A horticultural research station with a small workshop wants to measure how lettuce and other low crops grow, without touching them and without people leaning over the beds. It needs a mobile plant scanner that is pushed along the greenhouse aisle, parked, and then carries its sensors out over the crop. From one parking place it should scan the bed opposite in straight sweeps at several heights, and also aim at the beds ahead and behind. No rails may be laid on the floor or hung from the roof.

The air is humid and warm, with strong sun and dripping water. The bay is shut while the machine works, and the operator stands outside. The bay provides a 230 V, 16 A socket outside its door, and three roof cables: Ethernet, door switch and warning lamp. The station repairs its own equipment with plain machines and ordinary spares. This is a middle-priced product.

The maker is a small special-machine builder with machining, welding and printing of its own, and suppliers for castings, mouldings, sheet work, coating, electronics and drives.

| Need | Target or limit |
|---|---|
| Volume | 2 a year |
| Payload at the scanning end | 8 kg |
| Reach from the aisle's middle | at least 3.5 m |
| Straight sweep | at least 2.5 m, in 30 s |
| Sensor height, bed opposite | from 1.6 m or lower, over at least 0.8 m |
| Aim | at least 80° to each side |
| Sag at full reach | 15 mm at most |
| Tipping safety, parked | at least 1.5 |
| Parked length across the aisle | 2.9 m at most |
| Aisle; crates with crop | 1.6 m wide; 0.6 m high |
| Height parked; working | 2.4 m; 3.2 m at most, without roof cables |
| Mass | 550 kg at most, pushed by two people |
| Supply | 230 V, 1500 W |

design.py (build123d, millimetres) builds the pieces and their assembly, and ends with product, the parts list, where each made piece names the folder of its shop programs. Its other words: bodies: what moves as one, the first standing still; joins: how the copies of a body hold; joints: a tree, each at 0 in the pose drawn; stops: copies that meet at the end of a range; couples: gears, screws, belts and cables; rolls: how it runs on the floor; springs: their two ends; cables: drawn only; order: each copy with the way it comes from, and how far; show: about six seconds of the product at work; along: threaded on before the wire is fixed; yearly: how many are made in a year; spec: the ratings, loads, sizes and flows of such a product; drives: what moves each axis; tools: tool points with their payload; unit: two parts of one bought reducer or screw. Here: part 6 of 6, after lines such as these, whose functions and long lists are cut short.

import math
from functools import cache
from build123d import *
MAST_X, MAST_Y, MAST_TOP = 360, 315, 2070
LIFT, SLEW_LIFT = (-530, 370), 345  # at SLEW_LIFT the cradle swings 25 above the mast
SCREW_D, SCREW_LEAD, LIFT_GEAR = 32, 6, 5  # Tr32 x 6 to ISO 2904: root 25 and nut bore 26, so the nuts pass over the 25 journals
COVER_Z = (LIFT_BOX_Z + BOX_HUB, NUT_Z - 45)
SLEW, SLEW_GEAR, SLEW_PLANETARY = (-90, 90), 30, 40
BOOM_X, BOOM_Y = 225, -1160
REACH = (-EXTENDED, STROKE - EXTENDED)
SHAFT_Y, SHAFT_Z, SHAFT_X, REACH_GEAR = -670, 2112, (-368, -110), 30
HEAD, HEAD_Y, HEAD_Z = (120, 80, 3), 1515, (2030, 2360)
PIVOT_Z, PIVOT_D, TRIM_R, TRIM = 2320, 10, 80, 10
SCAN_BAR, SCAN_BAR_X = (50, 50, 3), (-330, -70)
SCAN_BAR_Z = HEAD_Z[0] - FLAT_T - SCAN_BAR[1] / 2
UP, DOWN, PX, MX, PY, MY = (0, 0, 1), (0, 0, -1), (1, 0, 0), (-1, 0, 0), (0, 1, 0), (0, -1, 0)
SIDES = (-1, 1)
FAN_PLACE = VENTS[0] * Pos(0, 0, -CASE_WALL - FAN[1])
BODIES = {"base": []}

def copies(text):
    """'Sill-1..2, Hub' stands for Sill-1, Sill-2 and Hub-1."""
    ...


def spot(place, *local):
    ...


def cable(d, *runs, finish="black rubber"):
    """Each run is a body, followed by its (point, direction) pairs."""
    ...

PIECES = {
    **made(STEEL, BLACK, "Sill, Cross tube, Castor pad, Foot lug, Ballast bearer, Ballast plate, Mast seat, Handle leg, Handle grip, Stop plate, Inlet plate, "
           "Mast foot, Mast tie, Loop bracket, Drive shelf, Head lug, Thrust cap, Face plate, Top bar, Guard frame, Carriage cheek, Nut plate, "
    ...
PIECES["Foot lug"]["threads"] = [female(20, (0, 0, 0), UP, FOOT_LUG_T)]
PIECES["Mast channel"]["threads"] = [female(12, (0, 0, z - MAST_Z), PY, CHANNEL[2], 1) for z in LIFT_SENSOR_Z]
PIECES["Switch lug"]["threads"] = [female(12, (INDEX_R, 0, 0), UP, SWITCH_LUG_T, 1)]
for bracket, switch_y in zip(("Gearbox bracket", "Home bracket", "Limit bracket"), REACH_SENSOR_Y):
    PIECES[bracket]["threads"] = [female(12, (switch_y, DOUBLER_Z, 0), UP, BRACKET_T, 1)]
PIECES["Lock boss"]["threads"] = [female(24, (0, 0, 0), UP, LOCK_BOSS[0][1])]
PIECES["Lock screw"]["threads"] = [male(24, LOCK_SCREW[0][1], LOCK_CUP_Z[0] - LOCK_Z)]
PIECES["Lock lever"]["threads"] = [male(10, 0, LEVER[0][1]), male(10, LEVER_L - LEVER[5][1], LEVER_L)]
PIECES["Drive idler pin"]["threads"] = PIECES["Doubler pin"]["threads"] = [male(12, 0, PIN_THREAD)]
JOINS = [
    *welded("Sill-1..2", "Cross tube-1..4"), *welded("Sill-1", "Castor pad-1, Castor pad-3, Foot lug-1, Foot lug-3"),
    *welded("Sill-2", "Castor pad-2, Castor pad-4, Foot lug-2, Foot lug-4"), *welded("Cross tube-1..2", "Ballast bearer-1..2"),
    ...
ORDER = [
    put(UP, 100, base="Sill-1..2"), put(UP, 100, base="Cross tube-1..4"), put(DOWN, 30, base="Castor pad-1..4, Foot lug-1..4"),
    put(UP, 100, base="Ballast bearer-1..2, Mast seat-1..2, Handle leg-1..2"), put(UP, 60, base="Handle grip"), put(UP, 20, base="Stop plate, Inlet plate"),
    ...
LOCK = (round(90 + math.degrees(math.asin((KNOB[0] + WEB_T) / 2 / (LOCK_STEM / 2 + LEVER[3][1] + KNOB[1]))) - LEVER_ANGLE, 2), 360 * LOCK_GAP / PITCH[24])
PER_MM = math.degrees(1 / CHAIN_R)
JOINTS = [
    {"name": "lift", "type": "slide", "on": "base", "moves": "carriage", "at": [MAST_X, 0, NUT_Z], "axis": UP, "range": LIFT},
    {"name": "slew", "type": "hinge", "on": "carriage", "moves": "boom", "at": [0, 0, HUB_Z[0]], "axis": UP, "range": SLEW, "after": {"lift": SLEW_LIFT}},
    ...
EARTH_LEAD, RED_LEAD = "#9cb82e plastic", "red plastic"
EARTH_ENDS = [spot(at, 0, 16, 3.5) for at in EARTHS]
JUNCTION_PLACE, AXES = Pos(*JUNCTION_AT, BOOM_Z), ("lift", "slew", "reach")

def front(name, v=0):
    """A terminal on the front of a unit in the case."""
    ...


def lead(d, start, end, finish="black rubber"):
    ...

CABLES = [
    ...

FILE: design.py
    lead(3, front("Safety relay", 0), front("Contactor", 0)), lead(4, front("Safety relay", -18), front("safety")), lead(6, front("Terminal group", 6), front("Safety relay", -10)),
    *[lead(3, front("Safety relay", 5), front(f"{axis.title()} drive", 30)) for axis in AXES],
    *[lead(5, front(f"{axis} signals"), front(f"{axis.title()} drive", 48), "grey plastic") for axis in AXES],
    *[lead(4, front(f"{axis} brake"), front(f"{axis.title()} drive", -58), RED_LEAD) for axis in AXES],
    lead(4, front("head"), front("Terminal group", 12), RED_LEAD), lead(4, front("boom switches"), front("Terminal group", 18)),
    cable(3, ("carriage", (front("fan"), PX), (spot(FAN_PLACE, 40, -55, -60), PX), (spot(FAN_PLACE, 40, -55, 0), PX))),
    lead(5, front("Computer", -10), front("Ethernet switch", 0), "blue plastic"),
    *[lead(5, front(a, 2), front(b, -18), "grey plastic") for a, b in (("Computer", "Reach drive"), ("Reach drive", "Slew drive"), ("Slew drive", "Lift drive"))],
    lead(4, front("Mains terminals", 0), EARTH_ENDS[0], EARTH_LEAD),
]

product = {
    "name": "Mobile greenhouse plant scanner with lift mast, turret and telescopic boom",
    "yearly": 2,
    "pieces": PIECES,
    "bodies": BODIES,
    "joins": JOINS,
    "joints": JOINTS,
    "stops": [
        {"joint": "lift", "at": LIFT[0], "between": ["Buffer pad-1", "Lift buffer-1"]},
        {"joint": "lift", "at": LIFT[1], "between": ["Buffer pad-3", "Lift buffer-3"]},
        {"joint": "slew", "at": SLEW[0], "between": ["Slew striker-1", "Slew buffer-1"]},
        {"joint": "slew", "at": SLEW[1], "between": ["Slew striker-2", "Slew buffer-1"]},
        {"joint": "reach", "at": REACH[0], "between": ["Boom buffer-1", "Stage striker-1"]},
        {"joint": "reach", "at": REACH[1], "between": ["Boom buffer-2", "Stage striker-2"]},
        {"joint": "inner stage", "at": REACH[0], "between": ["Stage striker-4", "Boom buffer-3"]},
        {"joint": "inner stage", "at": REACH[1], "between": ["Stage striker-3", "Boom buffer-4"]},
        *[{"joint": "head trim", "at": s * TRIM, "between": ["Trim screw-1", "Head plate-1"]} for s in SIDES],
        {"joint": "transport lock", "at": LOCK[0], "between": ["Ball knob-1", "Turret web-1"]},
        {"joint": "transport lock", "at": LOCK[1], "between": ["Lock pad-1", "Cradle plate-1"]},
    ],
    "couples": [
        {"follows": "lift screw", "drive": "lift", "ratio": -360 / SCREW_LEAD, "between": ["Lead screw-1", "Lift nut-1"], "unit": True},
        {"follows": "lift rotor", "drive": "lift screw", "ratio": LIFT_GEAR, "between": ["Lift worm-1", "Lift worm wheel-1"], "unit": True},
        {"follows": "slew rotor", "drive": "slew", "ratio": -SLEW_GEAR, "between": ["Slew worm-1", "Slew worm wheel-1"], "unit": True},
        {"follows": "drive shaft", "drive": "reach", "ratio": -PER_MM, "between": ["Drive sprocket-1", "Attachment link-1"], "belt": "Drive chain-1"},
        {"follows": "reach rotor", "drive": "drive shaft", "ratio": REACH_GEAR, "between": ["Reach worm-1", "Reach worm wheel-1"], "unit": True},
        {"follows": "drive idler", "drive": "drive shaft", "ratio": 1, "between": ["Idler sprocket-1", "Drive sprocket-1"], "belt": "Drive chain-1"},
        {"follows": "rear idler", "drive": "reach", "ratio": -PER_MM, "between": ["Idler sprocket-2", "Attachment link-2"], "belt": "Doubling chain-1"},
        {"follows": "front idler", "drive": "rear idler", "ratio": 1, "between": ["Idler sprocket-3", "Idler sprocket-2"], "belt": "Doubling chain-1"},
        {"follows": "inner stage", "drive": "rear idler", "ratio": -1 / PER_MM, "between": ["Attachment link-3", "Idler sprocket-2"], "belt": "Doubling chain-1"},
    ],
    "springs": [{"copy": "Spiral cover-1", "from": ["base", [MAST_X, 0, COVER_Z[0]]], "to": ["carriage", [MAST_X, 0, COVER_Z[1]]]}],
    "rolls": {"along": PX, "wheels": [[f"wheel {k}", copy] for k, copy in enumerate(copies("Castor wheel-1..2, Swivel wheel-1..2"), 1)]},
    "drives": [  # the motors could give more: the drives' torque limits are set to these peaks, and above its peak the slew box's limiter slips
        {"joint": "lift", "by": ["Lift motor-1", "Lift rotor-1"], "rated": 3500, "peak": 5000, "speed": 60, "brake": True},
        {"joint": "slew", "by": ["Slew motor-1", "Slew rotor-1"], "rated": 100, "peak": 150, "speed": 10, "brake": True},
        {"joint": "reach", "by": ["Reach motor-1", "Reach rotor-1"], "rated": 600, "peak": 1000, "speed": 50, "brake": True},
    ],
    "tools": [{"on": "Scan bar-1", "at": [-BOOM_X, HEAD_Y, SCAN_BAR_Z - SCAN_BAR[1] / 2], "payload_kg": 8}],
    "cables": CABLES,
    "order": ORDER,
    "show": [
        {"move": {"roll": 400}, "seconds": 0.8},
        {"move": {"lift": -300, "reach": REACH[0]}, "seconds": 1},
        {"move": {"reach": REACH[1]}, "seconds": 1.6, "steady": True},
        {"move": {"lift": SLEW_LIFT, "reach": 0}, "seconds": 1.2},
        {"move": {"slew": 60}, "seconds": 1},
        {"move": {"reach": 700}, "seconds": 0.9, "steady": True},
        {"move": {"reach": 0, "slew": 0}, "seconds": 1},
    ],
    "spec": {"grams": 440000, "volts": 230, "watts": 1500},
}
